A supplier of automation components sells to builders of small assembly machines. They need a compact guided air cylinder with a tool plate that cannot turn, to push, lift and stop parts or carry a small gripper where a separate slide has no room. It works both ways on air, indoors, at 0 to 60 °C. A longer version with outside position switches will follow and should share the body's tooling.

About 20,000 a year are wanted, over all strokes of this size. A precision machining shop makes them under contract. Forming tools must serve every stroke, and its saw cannot cut a slice thinner than half the section's width.

| Need | Target or limit |
|---|---|
| Force at 0.5 MPa, before friction (customers' calculations use it) | 628 N out, 528 N in |
| Stroke | at least 35 mm |
| Speed | 500 mm/s with 2 kg, at 0.5 MPa |
| Side payload at the tool face | 2 kg |
| Twist on the plate | 0.65 N m; free turn within ±0.2° |
| Air, not oiled | 0.1 to 1.0 MPa; proof 1.5 MPa |
| Air fittings | two 1/8 NPT, on one side |
| Size, retracted | 90 × 65 × 60 mm |
| Mass | 500 g |
| Machine mounting | two M5 bolts, on one diagonal of a 40 mm square, from either end, with the plate in place |
| Tool mounting | on a 33 mm circle: two M5 threads on one diagonal, two plain 5 mm holes on the other; nothing above the face |
| Life | 5 million double strokes without regreasing |
| Cost, made and tested | 22 euros |

---

**1. What the forces fix**

628 N at 0.5 MPa needs 1,256 mm², which is a 40 mm bore. The inward force is 100 N lower, so the rod may take 200 mm² of that area: 16 mm. At 1.0 MPa the piston pushes with 1,257 N and pulls with 1,056 N. The worst side load comes at full stroke, with 2 kg on a tool face 52.4 mm ahead of the body.

**2. Stopping the plate from turning**

A flatted piston rod would save parts, but it is hard to seal and its flats act within 8 mm of the axis. With 0.02 mm of play to each side it turns at least 0.14° each way. One guide rod beside the piston rod would put the twist's reaction on the piston rod's bearing. I use two 6 mm guide rods on the free diagonal of the 40 mm bolt square, 28.3 mm from the axis. The same play then gives 0.04°, and 0.65 N m becomes 0.65 / 0.0566 = 11.5 N on each rod.

Each guide runs in an oil-filled sintered bush, 20 mm long. If the guides alone carried payload and twist, each would see 9.8 × 52.4 + 11.5 × 42.4 = 1,000 N mm at the bush mouth. A 5.94 mm section takes that at 49 MPa. They are stainless 304, hard-chromed.

**3. A body short enough for 90 mm**

Separate end caps on a tube would each hold a port. A rear cap needs about 14 mm for an 11 mm port mouth and its walls. Add 15.6 mm of front bearing, 8 mm of piston, 35.4 mm of travel and 17 mm of plate and gap, and the length is 90 mm, without the 0.5 mm by which the rear bumper stands out.

So the ports sit over the bore, on a ridge along one side. Each is 9 mm deep and stops 2 mm short of the bore. A 2.5 mm drilling, offset to the rear, carries the air in. The body is 64.5 mm long.

The cost aim rules out milling from solid: a 57 × 52 × 64.5 mm block weighs 0.5 kg, and most of it would become chips. One hollow 6063-T6 extrusion gives the bore, the corner lobes, the ridge and three switch rails, and every stroke, the longer switched version included, is sawn from it. The walls at the flat sides are 3 mm, so hoop stress at proof is 1.5 × 20 / 3 = 10 MPa. The bore is hard-anodised and honed.

**4. Closing both ends**

- **Rear.** A blind bore cannot come from a hollow profile, and screws would need room in the wall. A cold-formed 6061-T6 disc is pressed in 0.08 mm tight, and its rim is swaged into a 1 mm wide groove. It takes 5 mm of length. At proof, 1,980 N over π × 41 × 1 mm² is 15 MPa in shear.
- **Front.** This end must open for the seals. A 6061-T6 collar sits between a 30° cone in the bore and a snap ring. At full stroke the piston's thrust reaches the ring through the collar: at proof, 1,885 N on about 97 mm² of groove wall, or 19 MPa. The groove leaves 1.7 mm of body wall.

The rod runs directly in the collar's anodised bore over 6.8 mm. A separate rod bush would add a part and a pressing.

**5. Stopping 2 kg without hitting metal**

Air cushions need length and needle valves. I use a TPU ring at each end, with 1.8 mm of give in front and 1.5 mm behind before metal meets. With an assumed modulus of 20 MPa, the front ring's stiffness is 20 × 273 / 4.4 = 1,240 N/mm. Stopping 2.2 kg from 500 mm/s against 628 N takes about 1.3 mm. The rear ring is the tighter case: it has 227 mm² and is 4.3 mm high, and against 528 N it takes about 1.4 of its 1.5 mm. On an assumed modulus that isn't shown to be enough: the TPU must be measured from 0 to 60 °C, and the ring enlarged if needed. Four grooves in each face let air reach the whole piston at the start of a stroke.

**6. Joining piston, rod and plate**

A nut behind the piston would add length. Instead the C45 rod has a 10 mm spigot, pressed into the 6061-T6 piston, with a hollow lip rolled out into a cone. Outward thrust goes through the rod's shoulder at about 11 MPa. Inward pull loads the lip's neck: 1,056 / 37 = 29 MPa.

An M8 screw holds the plate to the rod, and an M3 screw holds each guide. All heads are sunk. The 7 mm gap behind the plate gives a 14 mm spanner room on the rod's flats.

The plate is 10 mm thick, in 6061-T6. Two corners are cut back so that the M5 bolt heads pass with 0.9 mm to spare.

**7. Making it at 20,000 a year**

- Body: extruded, sawn and milled. Bore, collar seat and bush seats share one clamping, since three parallel rods bind if their holes disagree.
- Cover, collar and piston: cold-formed from wire. Collar and piston then have their running fits, seal grooves and undercuts turned in one chucking.
- Plate: sliced from its own extrusion. Half its 50 mm width is 25 mm, the saw's thinnest slice, so 25 mm is sawn and parted into two plates on the lathe.
- Piston rod and guide rods: turned from bright bar, ground and hard-chromed.
- Bumpers: injection moulded, with lips that snap into undercut grooves.
- Bought: bushes, snap ring, nitrile seals, O-ring and screws.

There is no cable. Two air hoses run from an outside 5/2 valve.

**8. Assembly and service**

1. Wet the cover's rim with sealant, press it in and swage it. Press in the bushes.
2. Press the piston onto the wetted spigot and flare the lip. Fit rear bumper and piston seal.
3. Grease the bore and push the piston in.
4. Fit rod seal, O-ring and front bumper to the collar. Slide it over the rod and fit the snap ring.
5. Screw the guides loosely to the plate and enter them in the bushes.
6. With the piston retracted, tighten the centre screw, then the guide screws. A 3 mm key from the rear holds each guide.

Seals are changed from the front after removing plate and ring. The rear cover is permanent.

**9. Check against the brief**

| Target | Verdict |
|---|---|
| Force | met: 628 N out, 528 N in |
| Stroke | met: 35.4 mm between the bumpers, 35 mm asked |
| 500 mm/s with 2 kg | to be tested; the rear drilling has 4.3 mm² open, so air passes at 0.5 × 1,257 / 4.3 = 146 m/s |
| Side payload, twist load | guide rods met: 49 MPa against a yield of about 200 MPa; the M3 joints and wear to be tested |
| Free turn | ±0.04° while the guides stay square to the plate; to be tested at full stroke |
| 0.1 MPa start, 1.5 MPa proof | to be tested |
| Fittings, mountings | met: two 1/8 NPT on one side; M5 bolt holes on the 40 mm square; tool holes on the 33 mm circle |
| Size | met: 81.5 × 57 × 52 mm, within 90 × 65 × 60 mm |
| Mass | met: about 420 g of 500 g |
| Temperature, life on unoiled air | to be tested |
| Lifting parts | missed: with the air off, only friction holds the 2 kg |
| Stopping parts | not shown: the buyer must give their mass and speed, then the guides' bending must be worked out |
| Cost | not costed: to be priced against 22 euros before release; served by the shared extrusion, the swaged cover and the bearing without a bush |

Trade-offs I accept, except those marked open:

- Open: at 1.0 MPa, the same 2 kg at 500 mm/s would squeeze either bumper about 2.2 mm, so metal would meet. Above 0.5 MPa the bumpers need more give, or the buyer must agree to a lower top pressure.
- The end positions shift with pressure, by about 1 mm at each end at 1.0 MPa.
- Open: if the M3 joints yield, a guide can tilt in its bush at full stroke. That alone would allow 0.21° of turn, over the limit. The moment that each joint holds must be worked out, and its screw made larger if that is too little.
- The piston has no wear ring and the rod's bearing is short, so side loads much above 2 kg need an outside slide.
- Open: the cover's hold depends on how far the swage fills its groove. Sample covers must be pressed out, and the rim given more metal to fill the groove if any gives way below 1,980 N.

One more thing I don't accept: with the air off, only friction holds the plate, so a lifted 2 kg can drop on a hand. Before I release the cylinder for lifting, a pilot-operated check valve with a hand release for the trapped air must be priced, added directly in the port of the chamber that carries the load, and tried there for room beside the mounting face, for 500 mm/s, and for its hold on 2 kg with the air cut. The model still lacks this valve.

design.py (build123d, millimetres) builds the pieces and their assembly, and ends with product, the parts list, where each made piece names the folder of its shop programs. Its other words: bodies: what moves as one, the first standing still; joins: how the copies of a body hold; joints: a tree, each at 0 in the pose drawn; flexible: thin and springy; stops: copies that meet at the end of a range; order: each copy with the way it comes from, and how far; show: about six seconds of the product at work; stands: false if it is held, hung or bolted down; mounted: what a wall, door or bench holds; set: formed after fitting; yearly: how many are made in a year; spec: the ratings, loads, sizes and flows of such a product; drives: what moves each axis; tools: tool points with their payload.

FILE: design.py
"""Compact guide-rod air cylinder: 40 mm bore, 35 mm stroke, double acting, through-hole mounting, 1/8 NPT ports.

It is the version without a piston magnet; its body is cut from the same railed profile as the longer, sensing version.
Every made piece is built along its own z axis, from z = 0 at its front end toward the cylinder's rear.
"""
from math import cos, radians, sqrt, tan

from build123d import *


BORE = 40
STROKE = 35
TRAVEL = STROKE + 0.4  # between the bumpers, so that tolerances leave the stroke at 35 +1/0
ROD_D = 16
LEAD_IN = 0.3  # chamfer on seats, pockets and spigots
SEAL_RAMP = 30  # degrees, on the rod's nose and at the mouth of the bore
BUMPER_ROOM = 1.5
DRILL_POINT = 118

# Body profile
BODY_L = 29.5 + STROKE
BODY_W = 52  # over the corner lobes and the rails
WAIST_W = 46  # over the recessed sides
LOBE_W = 10
LOBE_CHAMFER = 3.2
RAIL_W = 8
RAIL_WALL = 1
RAIL_MOUTH = 4
RAIL_SIDES = (90, 180, 270)

# Port ridge on the far side
RIDGE_H = 5
RIDGE_W = 14
RIDGE_FOOT_W = 16

# Corner holes: guides on one diagonal, M5 mounting bolts (ISO 4762) on the other
HOLE_PITCH = 40
GUIDES = [(s * HOLE_PITCH / 2, s * HOLE_PITCH / 2) for s in (1, -1)]
MOUNTS = [(-x, y) for x, y in GUIDES]
MOUNT_D = 5.5
MOUNT_CBORE_D = 9
MOUNT_CBORE_DEPTH = 7  # at both ends
GUIDE_CLEAR_D = 6.5  # open to the rear, so that the guide rods trap no air

# Inside of the body, measured from its front face
SEAT_D = 41  # at both ends: for the collar, and for the rear cover
RECESS_DEPTH = 4  # of the flat floor round the collar's boss
SEAT_DEPTH = 7.2  # then a cone, which stops the collar and leads the seals into the bore
PISTON_X = BODY_L - 13.5  # the piston's front, retracted

# Retaining ring: a constant-section snap ring, sunk flush with the floor of the recess
RING_T = 1.5
RING_W = 2.3
RING_GAP = 8  # between the tips, on the far side
RING_END_SLANT = 30  # lets pliers catch the tips
RING_PLAY = 0.2  # for the ring to drop in, with the collar pushed back onto its cone; air then takes it up
RING_GROOVE_D = 42.6  # leaves 1.7 of wall at the waist
RING_GROOVE_W = RING_T + RING_PLAY

# Rear cover: a disc that is pressed into the body, and whose rim is swaged out into a groove there
COVER_L = 5
COVER_X = BODY_L - COVER_L
COVER_PRESS = 0.08
COVER_SUNK = 0.2  # under the rear face, on which the body is mounted
COVER_LAND_D = 30  # raised ring that meets the rear bumper
COVER_LAND_H = 0.5
COVER_RELIEF_D = 20  # clears the piston's hub when the bumper is squeezed
REAR_RECESS_D = 35
REAR_RECESS_DEPTH = 1.5
SWAGE_D = 42
SWAGE_W = 1
SWAGE_LIP = 1.2  # from the rear face to the groove
SWAGE_LEDGE_D = 39  # outside it the rim is a low ledge, which a ring punch sinks to the groove and so drives out into it

# Ports for 1/8-27 NPT fittings (ASME B1.20.1), each with a drilling that is offset toward the rear
PORT_FACE = BODY_W / 2 + RIDGE_H
PORT_THREAD_D = 10.1  # roots, half way along the hand-tight length; the tap cuts a 1 in 16 taper, drawn plain
PORT_PITCH = 25.4 / 27
PORT_THREAD_DEPTH = 7.5  # a fitting is hand tight at 4.1 mm and wrench tight at 6.9
PORT_CORE_D = 8.75  # the 11/32 inch tap drill
PORT_DEPTH = 9
PORT_MOUTH_D = 11
PORTS = (11, BODY_L - 8)
DRILLING_D = 2.5  # vents either chamber at 500 mm/s
DRILLINGS = (PORTS[0] + 2.9, PORTS[1] + 2.7)  # the piston seal reaches neither, even with a bumper squeezed until metal meets

# Collar: its boss is flush with the body's front face
COLLAR_L = PISTON_X - TRAVEL
COLLAR_BOSS_D = 28

# Collar from the floor of the recess inward
FLOOR_D = SEAT_D - 2 * RING_W - 0.2  # lets the closed retaining ring past
FLANGE_D = SEAT_D - 0.1
FLANGE_Z = RECESS_DEPTH + RING_T
COLLAR_D = BORE - 0.1
COLLAR_CONE = [SEAT_DEPTH - RING_PLAY + (SEAT_D - d) / 2 / tan(radians(SEAL_RAMP)) for d in (FLANGE_D, COLLAR_D)]  # from, to
COLLAR_BACK_Z = 14.5
COLLAR_CHAMFER = 1.7  # lets the front port's air past
COLLAR_HUB_D = 20
BEARING_D = ROD_D + 0.03  # 15 microns of anodising bring it to 16 H8: 0.032 to 0.077 of play on the rod
WIPER_D = 19.5
ROD_SEAL_Z = 2.5
ROD_SEAL_GROOVE_D = 24
ROD_SEAL_GROOVE_W = 6
GASKET_Z = 9.4
GASKET_GROOVE_D = 37
GASKET_GROOVE_W = 2.5
GASKET_CORD = 1.8

# Piston
PISTON_D = BORE - 0.15
PISTON_L = 8
PISTON_FRONT_Z = 0.8
PISTON_BACK_Z = 7
ANVIL_D = 29.5  # raised ring that meets the front bumper across its width
ANVIL_BORE = COLLAR_HUB_D + 1
ANVIL_RELIEF = BUMPER_ROOM + 0.3  # recess for the collar's hub; the rod's shoulder bears on its floor
PISTON_HUB_D = 18
COVER_RELIEF = PISTON_X + PISTON_L + BUMPER_ROOM - COVER_X  # in the rear cover, behind the hub
PISTON_SEAL_Z = 2.1
PISTON_SEAL_GROOVE_D = 32
PISTON_SEAL_GROOVE_W = 3.3

# Urethane bumpers: each has a lip that snaps under the rim of its groove
BUMPER_PLAY = 0.1  # a side, between bumper and groove
BUMPER_DRAFT = 1
BUMPER_CHAMFER = 0.8
RIM_CHAMFER = 0.5
AIR_GROOVES = 4  # across the face, so that air reaches the whole piston at the end of its stroke
AIR_GROOVE_W = 2
AIR_GROOVE_DEPTH = 0.6
FRONT_BUMPER_Z = 11.2  # floor of its groove in the collar
FRONT_BUMPER = dict(bore=22, d=30, lip_d=31.6, lip_h=2, h=COLLAR_L - FRONT_BUMPER_Z)
REAR_BUMPER_Z = 4.2  # floor of its groove in the piston
REAR_BUMPER = dict(bore=20, d=27, lip_d=28.4, lip_h=1.5, h=COVER_X - PISTON_X - REAR_BUMPER_Z)

# Tool plate
PLATE_T = 10
PLATE_GAP = 7  # to the body, retracted
PLATE_W = 41.4
PLATE_CORNER = 12  # from the centre line to where each main flat ends
PLATE_CORNER_R = 3
EAR_W = 50
EAR_CHAMFER = 2.5
EAR_ROOT_R = 2.5
TOOL_PCD = 33
TOOL_XY = TOOL_PCD / 2 * cos(radians(45))
TOOL_THREADS = [(s * TOOL_XY, s * TOOL_XY) for s in (1, -1)]  # M5 x 0.8
TOOL_HOLES = [(-x, y) for x, y in TOOL_THREADS]
TOOL_HOLE_D = 5
TOOL_THREAD_PITCH = 0.8
TOOL_THREAD_MOUTH_D = 6.2
CENTRE_HOLE_D = 9
CENTRE_CBORE_D = 15
CENTRE_CBORE_DEPTH = 5.5
EAR_HOLE_D = 3.4
EAR_CBORE_D = 6
EAR_CBORE_DEPTH = 3.1
POCKET_D = 6.1  # lets each guide rod find its bush before the screw is tightened
POCKET_DEPTH = 3

# Piston rod
ROD_GROUND_D = ROD_D - 0.08  # 20 microns of polished hard chrome bring it to 16 e7
ROD_SHOULDER_Z = PLATE_GAP + PISTON_X + ANVIL_RELIEF
ROD_L = PLATE_GAP + PISTON_X + PISTON_L
ROD_RAMP = 1
ROD_FLATS = 14  # for a 14 mm spanner
ROD_FLATS_L = 6.2  # then a 45 degree run-out, which lifts the rod seal's lip as the collar goes on
ROD_THREAD = dict(d=8, pitch=1.25, depth=15.5, core=6.8, drilled=18)
SPIGOT_D = 10
SPIGOT_PRESS = 0.03  # in a reamed seat: the solid part of the spigot squares the piston, and seals
LIP_BORE = 7  # the spigot ends in a hollow rivet lip, which an orbital peen rolls out into the piston's cone
LIP_DEPTH = 2
FLARE_D = 12
FLARE_BORE = 9.2
FLARE_L = 1.7

# Guides
GUIDE_D = 6
GUIDE_GROUND_D = GUIDE_D - 0.06  # 10 microns of hard chrome leave 0.04 of play in the bush
BUSH_D = 9  # pressed in flush with the front face
BUSH_L = 20
BUSH_PRESS = 0.03  # in a bare H7 seat; a mandrel keeps the bore to size while it is pressed in
GUIDE_L = POCKET_DEPTH + PLATE_GAP + STROKE + BUSH_L + 1  # still fills the bush at full stroke
GUIDE_THREAD = dict(d=3, pitch=0.5, depth=8, core=2.5, drilled=9.5)
# Socket in the rear end: a 3 mm key (ISO 2936) holds the rod from behind the body while its screw is turned
GUIDE_SOCKET = dict(flats=3.05, depth=3, core=3.1, drilled=4)

# Socket screws
CENTRE_SCREW = dict(d=ROD_THREAD["d"], length=18, head_d=13, head_h=5, key=6, socket=4, chamfer_l=0.6)  # DIN 6912
GUIDE_SCREW = dict(d=GUIDE_THREAD["d"], length=10, head_d=5.5, head_h=3, key=2.5, socket=1.6, chamfer_l=0.25)  # ISO 4762

# Rod and piston seals
ROD_SEAL_SQUEEZE = 0.7  # by which it is higher than the room it has: 15 per cent
PISTON_SEAL_SQUEEZE = 0.45  # 10 per cent; it passes the collar's seat and the ring's groove untouched
ROD_SEAL_L = 5.5
ROD_SEAL_LIP = 1
ROD_SEAL_GRIP = 0.45
PISTON_SEAL_FOOT = (1.5, 3)  # high, wide
PISTON_SEAL_WAIST = 1.8

AXIS_HEIGHT = BODY_W / 2
DOWN = (Align.CENTER, Align.CENTER, Align.MAX)
UP = (Align.CENTER, Align.CENTER, Align.MIN)


def rim(builder, d, z):
    """The circular edges of diameter d at height z."""
    circles = builder.edges().filter_by(GeomType.CIRCLE)
    return circles.filter_by(lambda e: abs(2 * e.radius - d) < 1e-3 and abs(e.arc_center.Z - z) < 1e-3)


def annulus(inner_d, outer_d, z):
    """A flat ring at height z."""
    with BuildSketch(Plane.XY.offset(z), mode=Mode.PRIVATE) as ring:
        Circle(outer_d / 2)
        Circle(inner_d / 2, mode=Mode.SUBTRACT)
    return ring.sketch


def drill_point(d):
    """Length of a twist drill's point."""
    return d / 2 / tan(radians(DRILL_POINT / 2))


def tapped_hole(d, pitch, depth, core, drilled):
    """Half section of a blind, countersunk thread in the face z = 0."""
    with BuildSketch(Plane.XZ, mode=Mode.PRIVATE) as hole:
        Polygon((0, 0), (d / 2 + LEAD_IN, 0), (d / 2, LEAD_IN), (d / 2, depth), (core / 2, depth),
                (core / 2, drilled), (0, drilled + drill_point(core)), align=None)
    return hole.sketch


def body_profile():
    """The outside of the extruded section: four chamfered lobes, three switch rails, and the port ridge toward +x."""
    top, waist, lobe = BODY_W / 2, WAIST_W / 2, BODY_W / 2 - LOBE_W
    rise, corner = top - waist, top - LOBE_CHAMFER
    root = lobe - rise
    with BuildSketch(mode=Mode.PRIVATE) as profile:
        Rectangle(WAIST_W, WAIST_W)
        with PolarLocations(0, 4):
            Polygon((waist, root), (top, lobe), (top, corner), (corner, top), (lobe, top), (root, waist), align=None)
        with Locations([Rot(Z=side) * Pos(waist, 0) for side in RAIL_SIDES]):
            outward = (Align.MIN, Align.CENTER)
            Rectangle(rise, RAIL_W, align=outward)
            Rectangle(rise - RAIL_WALL, RAIL_W - 2 * RAIL_WALL, align=outward, mode=Mode.SUBTRACT)
            Rectangle(rise, RAIL_MOUTH, align=outward, mode=Mode.SUBTRACT)
        Polygon((waist, -RIDGE_FOOT_W / 2), (PORT_FACE, -RIDGE_W / 2), (PORT_FACE, RIDGE_W / 2),
                (waist, RIDGE_FOOT_W / 2), align=None)
    return profile.sketch


def make_body():
    with BuildPart() as body:
        extrude(body_profile(), amount=BODY_L)
        # Bore, and the collar's seat with its cone and ring groove
        Cylinder(BORE / 2, BODY_L, align=UP, mode=Mode.SUBTRACT)
        Cylinder(SEAT_D / 2, SEAT_DEPTH, align=UP, mode=Mode.SUBTRACT)
        with Locations((0, 0, SEAT_DEPTH)):
            Cone(SEAT_D / 2, BORE / 2, (SEAT_D - BORE) / 2 / tan(radians(SEAL_RAMP)), align=UP, mode=Mode.SUBTRACT)
        extrude(annulus(BORE, RING_GROOVE_D, RECESS_DEPTH), amount=RING_GROOVE_W, mode=Mode.SUBTRACT)
        # The rear cover's seat and the groove for its swage
        with Locations((0, 0, BODY_L)):
            Cylinder(SEAT_D / 2, COVER_L - COVER_LAND_H, align=DOWN, mode=Mode.SUBTRACT)
        extrude(annulus(BORE, SWAGE_D, BODY_L - SWAGE_LIP), amount=-SWAGE_W, mode=Mode.SUBTRACT)
        # Guide holes with their bush seats
        with Locations(GUIDES):
            Cylinder(GUIDE_CLEAR_D / 2, BODY_L, align=UP, mode=Mode.SUBTRACT)
            Cylinder(BUSH_D / 2, BUSH_L, align=UP, mode=Mode.SUBTRACT)
        chamfer(rim(body, BUSH_D, 0) + rim(body, SEAT_D, BODY_L), LEAD_IN)
        # Mounting holes, counterbored at both ends
        with Locations(MOUNTS):
            Cylinder(MOUNT_D / 2, BODY_L, align=UP, mode=Mode.SUBTRACT)
            with Locations((0, 0, 0), (0, 0, BODY_L - MOUNT_CBORE_DEPTH)):
                Cylinder(MOUNT_CBORE_D / 2, MOUNT_CBORE_DEPTH, align=UP, mode=Mode.SUBTRACT)
        # Ports and their drillings
        with Locations(Plane.YZ.offset(PORT_FACE)):
            with Locations([(0, z) for z in PORTS]):
                Cylinder(PORT_CORE_D / 2, PORT_DEPTH, align=DOWN, mode=Mode.SUBTRACT)
                Cylinder(PORT_THREAD_D / 2, PORT_THREAD_DEPTH, align=DOWN, mode=Mode.SUBTRACT)
                Cone(0, PORT_MOUTH_D / 2, PORT_MOUTH_D / 2, align=DOWN, mode=Mode.SUBTRACT)
            with Locations([(0, z) for z in DRILLINGS]):
                Cylinder(DRILLING_D / 2, PORT_FACE - BORE / 2 + 1, align=DOWN, mode=Mode.SUBTRACT)
    return body.part


def make_rear_cover(rim_stock=0):
    """The cover with its rim swaged into the body's groove; with rim_stock, as it is before that, its ledge so much higher."""
    d = SEAT_D + COVER_PRESS
    with BuildPart() as cover:
        Cylinder(COVER_LAND_D / 2, COVER_LAND_H, align=UP)
        with Locations((0, 0, COVER_LAND_H)):
            Cylinder(d / 2, COVER_L - COVER_LAND_H - SWAGE_LIP + rim_stock, align=UP)
            Cylinder(SWAGE_LEDGE_D / 2, COVER_L - COVER_LAND_H - COVER_SUNK, align=UP)
        chamfer(rim(cover, d, COVER_LAND_H), LEAD_IN)
        Cylinder(COVER_RELIEF_D / 2, COVER_RELIEF, align=UP, mode=Mode.SUBTRACT)
        with Locations((0, 0, COVER_L - REAR_RECESS_DEPTH)):
            Cylinder(REAR_RECESS_D / 2, REAR_RECESS_DEPTH, align=UP, mode=Mode.SUBTRACT)
        if not rim_stock:
            extrude(annulus(BORE, SWAGE_D, COVER_L - SWAGE_LIP), amount=-SWAGE_W)
    return cover.part


def bumper_groove(size, hub_d, floor_z):
    """Half section of the face groove that takes a bumper, undercut for its lip."""
    wall, undercut = size["d"] / 2 + BUMPER_PLAY, size["lip_d"] / 2 + BUMPER_PLAY
    foot_z, top_z = floor_z + BUMPER_PLAY, floor_z + size["h"]
    lip_z = foot_z + size["lip_h"]
    with BuildSketch(Plane.XZ, mode=Mode.PRIVATE) as groove:
        Polygon((hub_d / 2, floor_z), (wall, floor_z), (wall, foot_z), (undercut, foot_z), (undercut, lip_z),
                (wall, lip_z), (wall, top_z), (hub_d / 2, top_z), align=None)
    return groove.sketch


def make_collar():
    with BuildPart() as collar:
        with BuildSketch(Plane.XZ):
            Polygon((BEARING_D / 2, 0), (COLLAR_BOSS_D / 2, 0), (COLLAR_BOSS_D / 2, RECESS_DEPTH),
                    (FLOOR_D / 2, RECESS_DEPTH), (FLOOR_D / 2, FLANGE_Z), (FLANGE_D / 2, FLANGE_Z),
                    (FLANGE_D / 2, COLLAR_CONE[0]), (COLLAR_D / 2, COLLAR_CONE[1]), (COLLAR_D / 2, COLLAR_BACK_Z),
                    (COLLAR_HUB_D / 2, COLLAR_BACK_Z), (COLLAR_HUB_D / 2, COLLAR_L), (BEARING_D / 2, COLLAR_L), align=None)
        revolve(axis=Axis.Z)
        # Grooves for the rod seal with its wiper lip, the gasket and the bumper
        Cylinder(WIPER_D / 2, ROD_SEAL_Z, align=UP, mode=Mode.SUBTRACT)
        with Locations((0, 0, ROD_SEAL_Z)):
            Cylinder(ROD_SEAL_GROOVE_D / 2, ROD_SEAL_GROOVE_W, align=UP, mode=Mode.SUBTRACT)
        extrude(annulus(GASKET_GROOVE_D, BORE, GASKET_Z), amount=GASKET_GROOVE_W, mode=Mode.SUBTRACT)
        revolve(bumper_groove(FRONT_BUMPER, COLLAR_HUB_D, FRONT_BUMPER_Z), Axis.Z, mode=Mode.SUBTRACT)
        chamfer(rim(collar, COLLAR_D, COLLAR_BACK_Z), COLLAR_CHAMFER)
        chamfer(rim(collar, FRONT_BUMPER["d"] + 2 * BUMPER_PLAY, COLLAR_BACK_Z), RIM_CHAMFER)
        chamfer(rim(collar, WIPER_D, 0) + rim(collar, BEARING_D, COLLAR_L), LEAD_IN)
    return collar.part


def make_piston():
    with BuildPart() as piston:
        with BuildSketch(Plane.XZ):
            Polygon((SPIGOT_D / 2, 0), (ANVIL_D / 2, 0), (ANVIL_D / 2, PISTON_FRONT_Z), (PISTON_D / 2, PISTON_FRONT_Z),
                    (PISTON_D / 2, PISTON_BACK_Z), (PISTON_HUB_D / 2, PISTON_BACK_Z), (PISTON_HUB_D / 2, PISTON_L),
                    (FLARE_D / 2, PISTON_L), (SPIGOT_D / 2, PISTON_L - FLARE_L), align=None)
        revolve(axis=Axis.Z)
        Cylinder(ANVIL_BORE / 2, ANVIL_RELIEF, align=UP, mode=Mode.SUBTRACT)
        extrude(annulus(PISTON_SEAL_GROOVE_D, BORE, PISTON_SEAL_Z), amount=PISTON_SEAL_GROOVE_W, mode=Mode.SUBTRACT)
        revolve(bumper_groove(REAR_BUMPER, PISTON_HUB_D, REAR_BUMPER_Z), Axis.Z, mode=Mode.SUBTRACT)
        chamfer(rim(piston, REAR_BUMPER["d"] + 2 * BUMPER_PLAY, PISTON_BACK_Z), RIM_CHAMFER)
        chamfer(rim(piston, PISTON_D, PISTON_FRONT_Z) + rim(piston, PISTON_D, PISTON_BACK_Z)
                + rim(piston, ANVIL_BORE, 0) + rim(piston, SPIGOT_D, ANVIL_RELIEF), LEAD_IN)
    return piston.part


def make_piston_rod(spigot_l=None):
    r, spigot = ROD_GROUND_D / 2, (SPIGOT_D + SPIGOT_PRESS) / 2
    if spigot_l:
        tip = ROD_SHOULDER_Z + spigot_l
        lip = [(spigot, tip - LEAD_IN), (spigot - LEAD_IN, tip), (LIP_BORE / 2, tip)]
    else:
        lip = [(spigot, ROD_L - FLARE_L), (FLARE_D / 2, ROD_L), (FLARE_BORE / 2, ROD_L)]
    hollow = [(LIP_BORE / 2, ROD_L - LIP_DEPTH), (0, ROD_L - LIP_DEPTH - drill_point(LIP_BORE))]
    with BuildPart() as rod:
        with BuildSketch(Plane.XZ):
            Polygon((0, 0), (r - ROD_RAMP, 0), (r, ROD_RAMP / tan(radians(SEAL_RAMP))), (r, ROD_SHOULDER_Z),
                    (spigot, ROD_SHOULDER_Z), *lip, *hollow, align=None)
        revolve(axis=Axis.Z)
        revolve(tapped_hole(**ROD_THREAD), Axis.Z, mode=Mode.SUBTRACT)
        with BuildSketch(Plane.YZ):
            flat, run_out = ROD_FLATS / 2, (ROD_D - ROD_FLATS) / 2
            Polygon((flat, 0), (flat + run_out, 0), (flat + run_out, ROD_FLATS_L + run_out), (flat, ROD_FLATS_L), align=None)
            mirror(about=Plane.YZ)
        extrude(amount=ROD_D / 2, both=True, mode=Mode.SUBTRACT)
    return rod.part


def plate_corners():
    """x, y and radius, anticlockwise: two ears over the guides, and two cut corners that leave the mounting bolts free."""
    flat, ear = PLATE_W / 2, EAR_W / 2
    flank, tip = PLATE_CORNER + ear - flat, ear - EAR_CHAMFER
    half = [(flat, -PLATE_CORNER, PLATE_CORNER_R), (flat, PLATE_CORNER, EAR_ROOT_R), (ear, flank, 0), (ear, tip, 0),
            (tip, ear, 0), (flank, ear, 0), (PLATE_CORNER, flat, EAR_ROOT_R), (-PLATE_CORNER, flat, PLATE_CORNER_R)]
    return half + [(-x, -y, radius) for x, y, radius in half]


def plate_profile():
    """The plate's extruded section."""
    with BuildSketch(mode=Mode.PRIVATE) as profile:
        Polygon(*[(x, y) for x, y, _ in plate_corners()], align=None)
        for x, y, radius in plate_corners():
            if radius:
                fillet(profile.vertices().sort_by_distance((x, y, 0))[0], radius)
    return profile.sketch


def make_plate():
    with BuildPart() as plate:
        extrude(plate_profile(), amount=PLATE_T)
        with Locations(Plane.XY.reverse()):
            CounterBoreHole(CENTRE_HOLE_D / 2, CENTRE_CBORE_D / 2, CENTRE_CBORE_DEPTH)
        with Locations([Pos(x, y) * Rot(X=180) for x, y in GUIDES]):
            CounterBoreHole(EAR_HOLE_D / 2, EAR_CBORE_D / 2, EAR_CBORE_DEPTH)
        with Locations([Pos(x, y) * Rot(X=180) for x, y in TOOL_THREADS]):
            CounterSinkHole(TOOL_HOLE_D / 2, TOOL_THREAD_MOUTH_D / 2, counter_sink_angle=90)
        with Locations(TOOL_HOLES):
            Hole(TOOL_HOLE_D / 2)
        with Locations([(x, y, PLATE_T) for x, y in GUIDES]):
            Cylinder(POCKET_D / 2, POCKET_DEPTH, align=DOWN, mode=Mode.SUBTRACT)
        chamfer(rim(plate, POCKET_D, PLATE_T), LEAD_IN)
    return plate.part


def make_guide_rod():
    with BuildPart() as rod:
        Cylinder(GUIDE_GROUND_D / 2, GUIDE_L, align=UP)
        chamfer(rod.edges().filter_by(GeomType.CIRCLE), LEAD_IN)
        revolve(tapped_hole(**GUIDE_THREAD), Axis.Z, mode=Mode.SUBTRACT)
        # Key socket: a countersunk pilot with room for the chips, and the hexagon
        core, floor = GUIDE_SOCKET["core"], GUIDE_L - GUIDE_SOCKET["drilled"]
        with BuildSketch(Plane.XZ):
            Polygon((0, floor - drill_point(core)), (core / 2, floor), (core / 2, GUIDE_L - LEAD_IN),
                    (core / 2 + LEAD_IN, GUIDE_L), (0, GUIDE_L), align=None)
        revolve(axis=Axis.Z, mode=Mode.SUBTRACT)
        with BuildSketch(Plane.XY.offset(GUIDE_L)):
            RegularPolygon(GUIDE_SOCKET["flats"] / 2, 6, major_radius=False)
        extrude(amount=-GUIDE_SOCKET["depth"], mode=Mode.SUBTRACT)
    return rod.part


def bumper(bore, d, lip_d, lip_h, h):
    lean = tan(radians(BUMPER_DRAFT))
    with BuildPart() as ring:
        with BuildSketch(Plane.XZ):
            Polygon((bore / 2 + lean * h, 0), (lip_d / 2 - BUMPER_CHAMFER, 0), (lip_d / 2, BUMPER_CHAMFER),
                    (lip_d / 2 - lean * (lip_h - BUMPER_CHAMFER), lip_h), (d / 2, lip_h),
                    (d / 2 - lean * (h - lip_h), h), (bore / 2, h), align=None)
        revolve(axis=Axis.Z)
        for k in range(AIR_GROOVES):
            with BuildSketch(Plane.XZ.rotated((0, 0, (k + 0.5) * 360 / AIR_GROOVES))):
                with Locations((0, h)):
                    Trapezoid(AIR_GROOVE_W, AIR_GROOVE_DEPTH, 60, rotation=180, align=(Align.CENTER, Align.MIN))
            extrude(amount=d, mode=Mode.SUBTRACT)
    return ring.part


def make_front_bumper():
    return bumper(**FRONT_BUMPER)


def make_rear_bumper():
    return bumper(**REAR_BUMPER)


def make_guide_bush():
    with BuildPart() as bush:
        extrude(annulus(GUIDE_D, BUSH_D + BUSH_PRESS, 0), amount=BUSH_L)
        chamfer(rim(bush, BUSH_D + BUSH_PRESS, BUSH_L) + rim(bush, GUIDE_D, 0), LEAD_IN)
    return bush.part


def make_retaining_ring():
    """As it sits in its groove, with the gap toward +x."""
    outer, inner, tip_y = RING_GROOVE_D / 2, RING_GROOVE_D / 2 - RING_W, RING_GAP / 2
    tip_x = sqrt(inner ** 2 - tip_y ** 2)
    heel_y = tip_y + (outer - tip_x) * tan(radians(RING_END_SLANT))
    with BuildPart() as ring:
        with BuildSketch():
            Circle(outer)
            Circle(inner, mode=Mode.SUBTRACT)
            Polygon((tip_x, tip_y), (tip_x, -tip_y), (outer, -heel_y), (outer, heel_y), align=None, mode=Mode.SUBTRACT)
        extrude(amount=RING_T)
    return ring.part


def make_rod_seal():
    """U-ring, open toward the pressure, with a wiper lip in front; z = 0 is its heel."""
    rod, groove = ROD_GROUND_D / 2, ROD_SEAL_GROOVE_D / 2
    inner, outer = rod - ROD_SEAL_GRIP, groove + ROD_SEAL_SQUEEZE - ROD_SEAL_GRIP
    length, lip = ROD_SEAL_L, ROD_SEAL_LIP
    with BuildPart() as seal:
        with BuildSketch(Plane.XZ):
            with BuildLine():
                Polyline((inner, length - lip), (inner, length), (inner + lip, length), ((rod + groove) / 2, length / 2),
                         (outer - lip, length), (outer, length), (groove, length / 2), (groove, 0), (rod + 1.5 * lip, 0),
                         (rod + lip / 2, -lip), (inner, -lip), (inner, 0))
                SagittaArc((inner, 0), (inner, length - lip), -lip)
            make_face()
        revolve(axis=Axis.Z)
    return seal.part


def make_piston_seal():
    """A round crown on a narrow waist and a wide foot; z = 0 is its middle."""
    root, crown = PISTON_SEAL_GROOVE_D / 2, BORE / 2 + PISTON_SEAL_SQUEEZE
    with BuildPart() as seal:
        with BuildSketch(Plane.XZ):
            with Locations((root, 0)):
                Rectangle(*PISTON_SEAL_FOOT, align=(Align.MIN, Align.CENTER))
                SlotOverall(crown - root, PISTON_SEAL_WAIST, align=(Align.MIN, Align.CENTER))
        revolve(axis=Axis.Z)
    return seal.part


def make_collar_gasket():
    with BuildPart() as gasket:
        Torus((GASKET_GROOVE_D + GASKET_CORD) / 2, GASKET_CORD / 2)
    return gasket.part


def socket_screw(d, length, head_d, head_h, key, socket, chamfer_l):
    with BuildPart() as screw:
        Cylinder(head_d / 2, head_h, align=UP)
        Cylinder(d / 2, length, align=DOWN)
        chamfer(rim(screw, head_d, head_h) + rim(screw, d, -length), chamfer_l)
        with BuildSketch(Plane.XY.offset(head_h)):
            RegularPolygon(key / 2, 6, major_radius=False)
        extrude(amount=-socket, mode=Mode.SUBTRACT)
    return screw.part


def make_centre_screw():
    return socket_screw(**CENTRE_SCREW)


def make_guide_screw():
    return socket_screw(**GUIDE_SCREW)


def at(x, y=0, z=0):
    """A place x behind the body's front face and y, z off the bore's axis, with the piece's z toward the rear."""
    return Location(Plane((x, y, AXIS_HEIGHT + z), x_dir=(0, 1, 0), z_dir=(1, 0, 0)))


TOOL_X = -PLATE_GAP - PLATE_T
HEAD_OUT = Rot(X=180)

if __name__ == "__main__":
    bush, guide_rod, guide_screw = make_guide_bush(), make_guide_rod(), make_guide_screw()
    assembly = Compound(children=[
        at(0) * make_body(),  # Body-1
        at(COVER_X) * make_rear_cover(),  # Rear cover-1
        *[at(0, y, z) * bush for y, z in GUIDES],  # Guide bush
        at(0) * make_collar(),  # Collar-1
        at(ROD_SEAL_Z) * make_rod_seal(),  # Rod seal-1
        at(GASKET_Z + GASKET_GROOVE_W / 2) * make_collar_gasket(),  # Collar gasket-1
        at(FRONT_BUMPER_Z) * make_front_bumper(),  # Front bumper-1
        at(RECESS_DEPTH) * make_retaining_ring(),  # Retaining ring-1
        at(-PLATE_GAP) * make_piston_rod(),  # Piston rod-1
        at(PISTON_X) * make_piston(),  # Piston-1
        at(PISTON_X + PISTON_SEAL_Z + PISTON_SEAL_GROOVE_W / 2) * make_piston_seal(),  # Piston seal-1
        at(PISTON_X + REAR_BUMPER_Z) * make_rear_bumper(),  # Rear bumper-1
        at(TOOL_X) * make_plate(),  # Plate-1
        *[at(-PLATE_GAP - POCKET_DEPTH, y, z) * guide_rod for y, z in GUIDES],  # Guide rod
        *[at(TOOL_X + EAR_CBORE_DEPTH, y, z) * HEAD_OUT * guide_screw for y, z in GUIDES],  # Guide screw
        at(TOOL_X + CENTRE_CBORE_DEPTH) * HEAD_OUT * make_centre_screw(),  # Centre screw-1
    ])

# Supply: compressed air at 0.1 to 1.0 MPa from an outside 5/2 valve; the rear port extends, the front port retracts.
# The cylinder has no electric part, and so no cable or board.
# Bore, rod, bearing and seals are greased for life with 3 g of lithium soap grease; the air needs no oil.
THRUST = 628  # N, theoretical, outward at 0.5 MPa
PULL = 528  # N, theoretical, inward at 0.5 MPa
PEAK_THRUST = 1257  # N at 1.0 MPa
EFFICIENCY = 0.85  # useful share of the theoretical force; moving loads are held to 0.7 of it
MAX_BAR = 10
FRONT, REAR = [-1, 0, 0], [1, 0, 0]
TOOL_POINT = [TOOL_X, 0, AXIS_HEIGHT]

product = {
    "name": "Compact guide-rod air cylinder, 40 mm bore, 35 mm stroke, without magnet",
    "yearly": 20000,  # of this bore in all its strokes, which share every die and mould
    "pieces": {
        "Body": {"folder": "body", "material": "aluminium 6063-T6", "finish": "grey anodised aluminium"},
        "Rear cover": {"folder": "rear_cover", "material": "aluminium 6061-T6", "finish": "grey anodised aluminium",
                       "set": True},
        "Collar": {"folder": "collar", "material": "aluminium 6061-T6", "finish": "grey anodised aluminium"},
        "Piston": {"folder": "piston", "material": "aluminium 6061-T6", "finish": "aluminium"},
        "Piston rod": {"folder": "piston_rod", "material": "steel C45", "finish": "chrome", "set": True},
        "Plate": {"folder": "plate", "material": "aluminium 6061-T6", "finish": "grey anodised aluminium"},
        "Guide rod": {"folder": "guide_rod", "material": "stainless steel 304", "finish": "chrome"},
        "Front bumper": {"folder": "front_bumper", "material": "TPU", "finish": "black plastic"},
        "Rear bumper": {"folder": "rear_bumper", "material": "TPU", "finish": "black plastic"},
        "Guide bush": {"bought": "oil-filled sintered plain bush 6 x 9 x 20", "material": "sintered steel",
                       "finish": "steel", "grams": 4.4},
        "Retaining ring": {"bought": "internal retaining snap ring 41 x 1.5, constant section, phosphated",
                           "material": "spring steel", "finish": "grey phosphate", "grams": 3.2, "flexible": True},
        "Rod seal": {"bought": "pneumatic U-ring rod seal with wiper lip 16 x 24 x 5.5, NBR", "material": "rubber NBR",
                     "finish": "black rubber", "grams": 1.4},
        "Piston seal": {"bought": "double-acting pneumatic piston seal 40 x 32 x 3, NBR", "material": "rubber NBR",
                        "finish": "black rubber", "grams": 1.4},
        "Collar gasket": {"bought": f"ORING {GASKET_GROOVE_D}x{GASKET_CORD}", "material": "rubber NBR"},
        "Centre screw": {"bought": "low-head socket screw DIN 6912 M8 x 18, nickel plated", "material": "bolt steel 23MnB4",
                         "finish": "nickel", "grams": 11,
                         "threads": [{"male": True, "d": ROD_THREAD["d"], "pitch": ROD_THREAD["pitch"],
                                      "from": [0, 0, 0], "to": [0, 0, -CENTRE_SCREW["length"]]}]},
        "Guide screw": {"bought": f"ISO4762 M{GUIDE_SCREW['d']}x{GUIDE_SCREW['length']}", "finish": "nickel"},
    },
    "bodies": {
        "barrel": ["Body-1", "Rear cover-1", "Guide bush-1", "Guide bush-2", "Collar-1", "Rod seal-1",
                   "Collar gasket-1", "Front bumper-1", "Retaining ring-1"],
        "slide": ["Piston rod-1", "Piston-1", "Piston seal-1", "Rear bumper-1", "Plate-1", "Guide rod-1", "Guide rod-2",
                  "Guide screw-1", "Guide screw-2", "Centre screw-1"],
    },
    "joins": [
        ["Rear cover-1", "Body-1", "press"],
        ["Rear cover-1", "Body-1", "stake"],
        ["Guide bush-1", "Body-1", "press"],
        ["Guide bush-2", "Body-1", "press"],
        ["Retaining ring-1", "Body-1", "snap"],
        ["Front bumper-1", "Collar-1", "snap"],
        ["Rear bumper-1", "Piston-1", "snap"],
        ["Piston rod-1", "Piston-1", "press"],
        ["Piston rod-1", "Piston-1", "stake"],
        # The three screws are also held by thread locker; the spigot and the cover's rim are wetted with anaerobic
        # sealant before they are pressed in
    ],
    "joints": [{"name": "stroke", "type": "slide", "on": "barrel", "moves": "slide", "at": [0, 0, AXIS_HEIGHT],
                "axis": FRONT, "range": [0, TRAVEL]}],
    "stops": [{"joint": "stroke", "at": 0, "between": ["Rear bumper-1", "Rear cover-1"]},
              {"joint": "stroke", "at": TRAVEL, "between": ["Piston-1", "Front bumper-1"]}],
    # Rated and peak are the outward thrust; inward, the rod's area takes 16 per cent off both
    "drives": [{"joint": "stroke", "by": ["Body-1", "Piston-1"], "rated": THRUST, "peak": PEAK_THRUST, "speed": 500,
                "brake": False}],
    "tools": [{"on": "Plate-1", "at": TOOL_POINT, "payload_kg": 2}],
    "order": [
        {"put": ["Body-1"]},
        {"put": ["Rear cover-1"], "from": REAR, "travel": 10},
        {"put": ["Guide bush-1", "Guide bush-2"], "from": FRONT, "travel": BUSH_L + 5},
        {"group": "piston", "steps": [
            {"put": ["Piston rod-1"]},
            {"put": ["Piston-1"], "from": REAR, "travel": 15},
            {"put": ["Rear bumper-1"], "from": REAR, "travel": 10},
            {"put": ["Piston seal-1"], "from": REAR, "travel": 10}]},
        # The bore and the seals are greased before they meet
        {"put": ["@piston"], "from": FRONT, "travel": BODY_L},
        {"group": "collar", "steps": [
            {"put": ["Collar-1"]},
            # The rod seal is folded to a kidney shape and springs into its groove
            {"put": ["Rod seal-1"], "from": FRONT, "travel": 12},
            {"put": ["Collar gasket-1"], "from": REAR, "travel": 10},
            {"put": ["Front bumper-1"], "from": REAR, "travel": 10}]},
        {"put": ["@collar"], "from": FRONT, "travel": 30},
        # Pliers close the ring on its way in
        {"put": ["Retaining ring-1"], "from": FRONT, "travel": 20},
        {"group": "plate", "steps": [
            {"put": ["Plate-1"]},
            {"put": ["Guide rod-1", "Guide rod-2"], "from": REAR, "travel": 10},
            {"put": ["Guide screw-1", "Guide screw-2"], "from": FRONT, "travel": 20}]},
        {"put": ["@plate"], "from": FRONT, "travel": GUIDE_L},
        # All three screws are tightened last, with the piston retracted: the piston rod is held by its flats,
        # and each guide rod by a key in its rear socket
        {"put": ["Centre screw-1"], "from": FRONT, "travel": 30},
    ],
    "show": [{"move": {"stroke": TRAVEL}, "seconds": 1.6}, {"move": {"stroke": TRAVEL}, "seconds": 0.6},
             {"move": {"stroke": 0}, "seconds": 1.6}, {"move": {"stroke": TRAVEL}, "seconds": 0.8},
             {"move": {"stroke": TRAVEL}, "seconds": 0.6}, {"move": {"stroke": 0}, "seconds": 0.8}],
    "stands": False,
    "mounted": ["Body-1"],
    "spec": {
        "size": [BODY_L - TOOL_X, BODY_W + RIDGE_H, BODY_W],
        "grams": 420,
        "mates": [["Body-1", "1/8 NPT"], ["Plate-1", "M5"], ["Plate-1", f"PCD {TOOL_PCD}"]],
        "work": [{"drive": "stroke", "by": "fluid", "out": "stroke", "travel": STROKE, "newtons": round(EFFICIENCY * force),
                  "rated": force} for force in (THRUST, PULL)],
        "loads": [{"in": "Body-1", "bar": MAX_BAR}, {"joint": "stroke", "newtons": PEAK_THRUST},
                  {"on": "Plate-1", "newtons": PEAK_THRUST, "way": REAR, "at": TOOL_POINT},
                  # the air's thrust on the swaged cover
                  {"on": "Rear cover-1", "newtons": PEAK_THRUST, "way": REAR},
                  # 0.65 N m about the bore, as a side force at one ear
                  {"on": "Plate-1", "newtons": 33, "way": [0, 0, -1], "at": [TOOL_X, GUIDES[0][0], AXIS_HEIGHT + GUIDES[0][1]]}],
        "flows": [{"of": "air", "bar": MAX_BAR, "in": [port, PORT_FACE - 2, AXIS_HEIGHT], "out": [x, y, AXIS_HEIGHT],
                   "open": {"stroke": STROKE / 2}, "bore": DRILLING_D}
                  for port, x, y in ((PORTS[0], COLLAR_L + 5, BORE / 2 - 5), (PORTS[1], COVER_X - 5, 0))],
    },
}
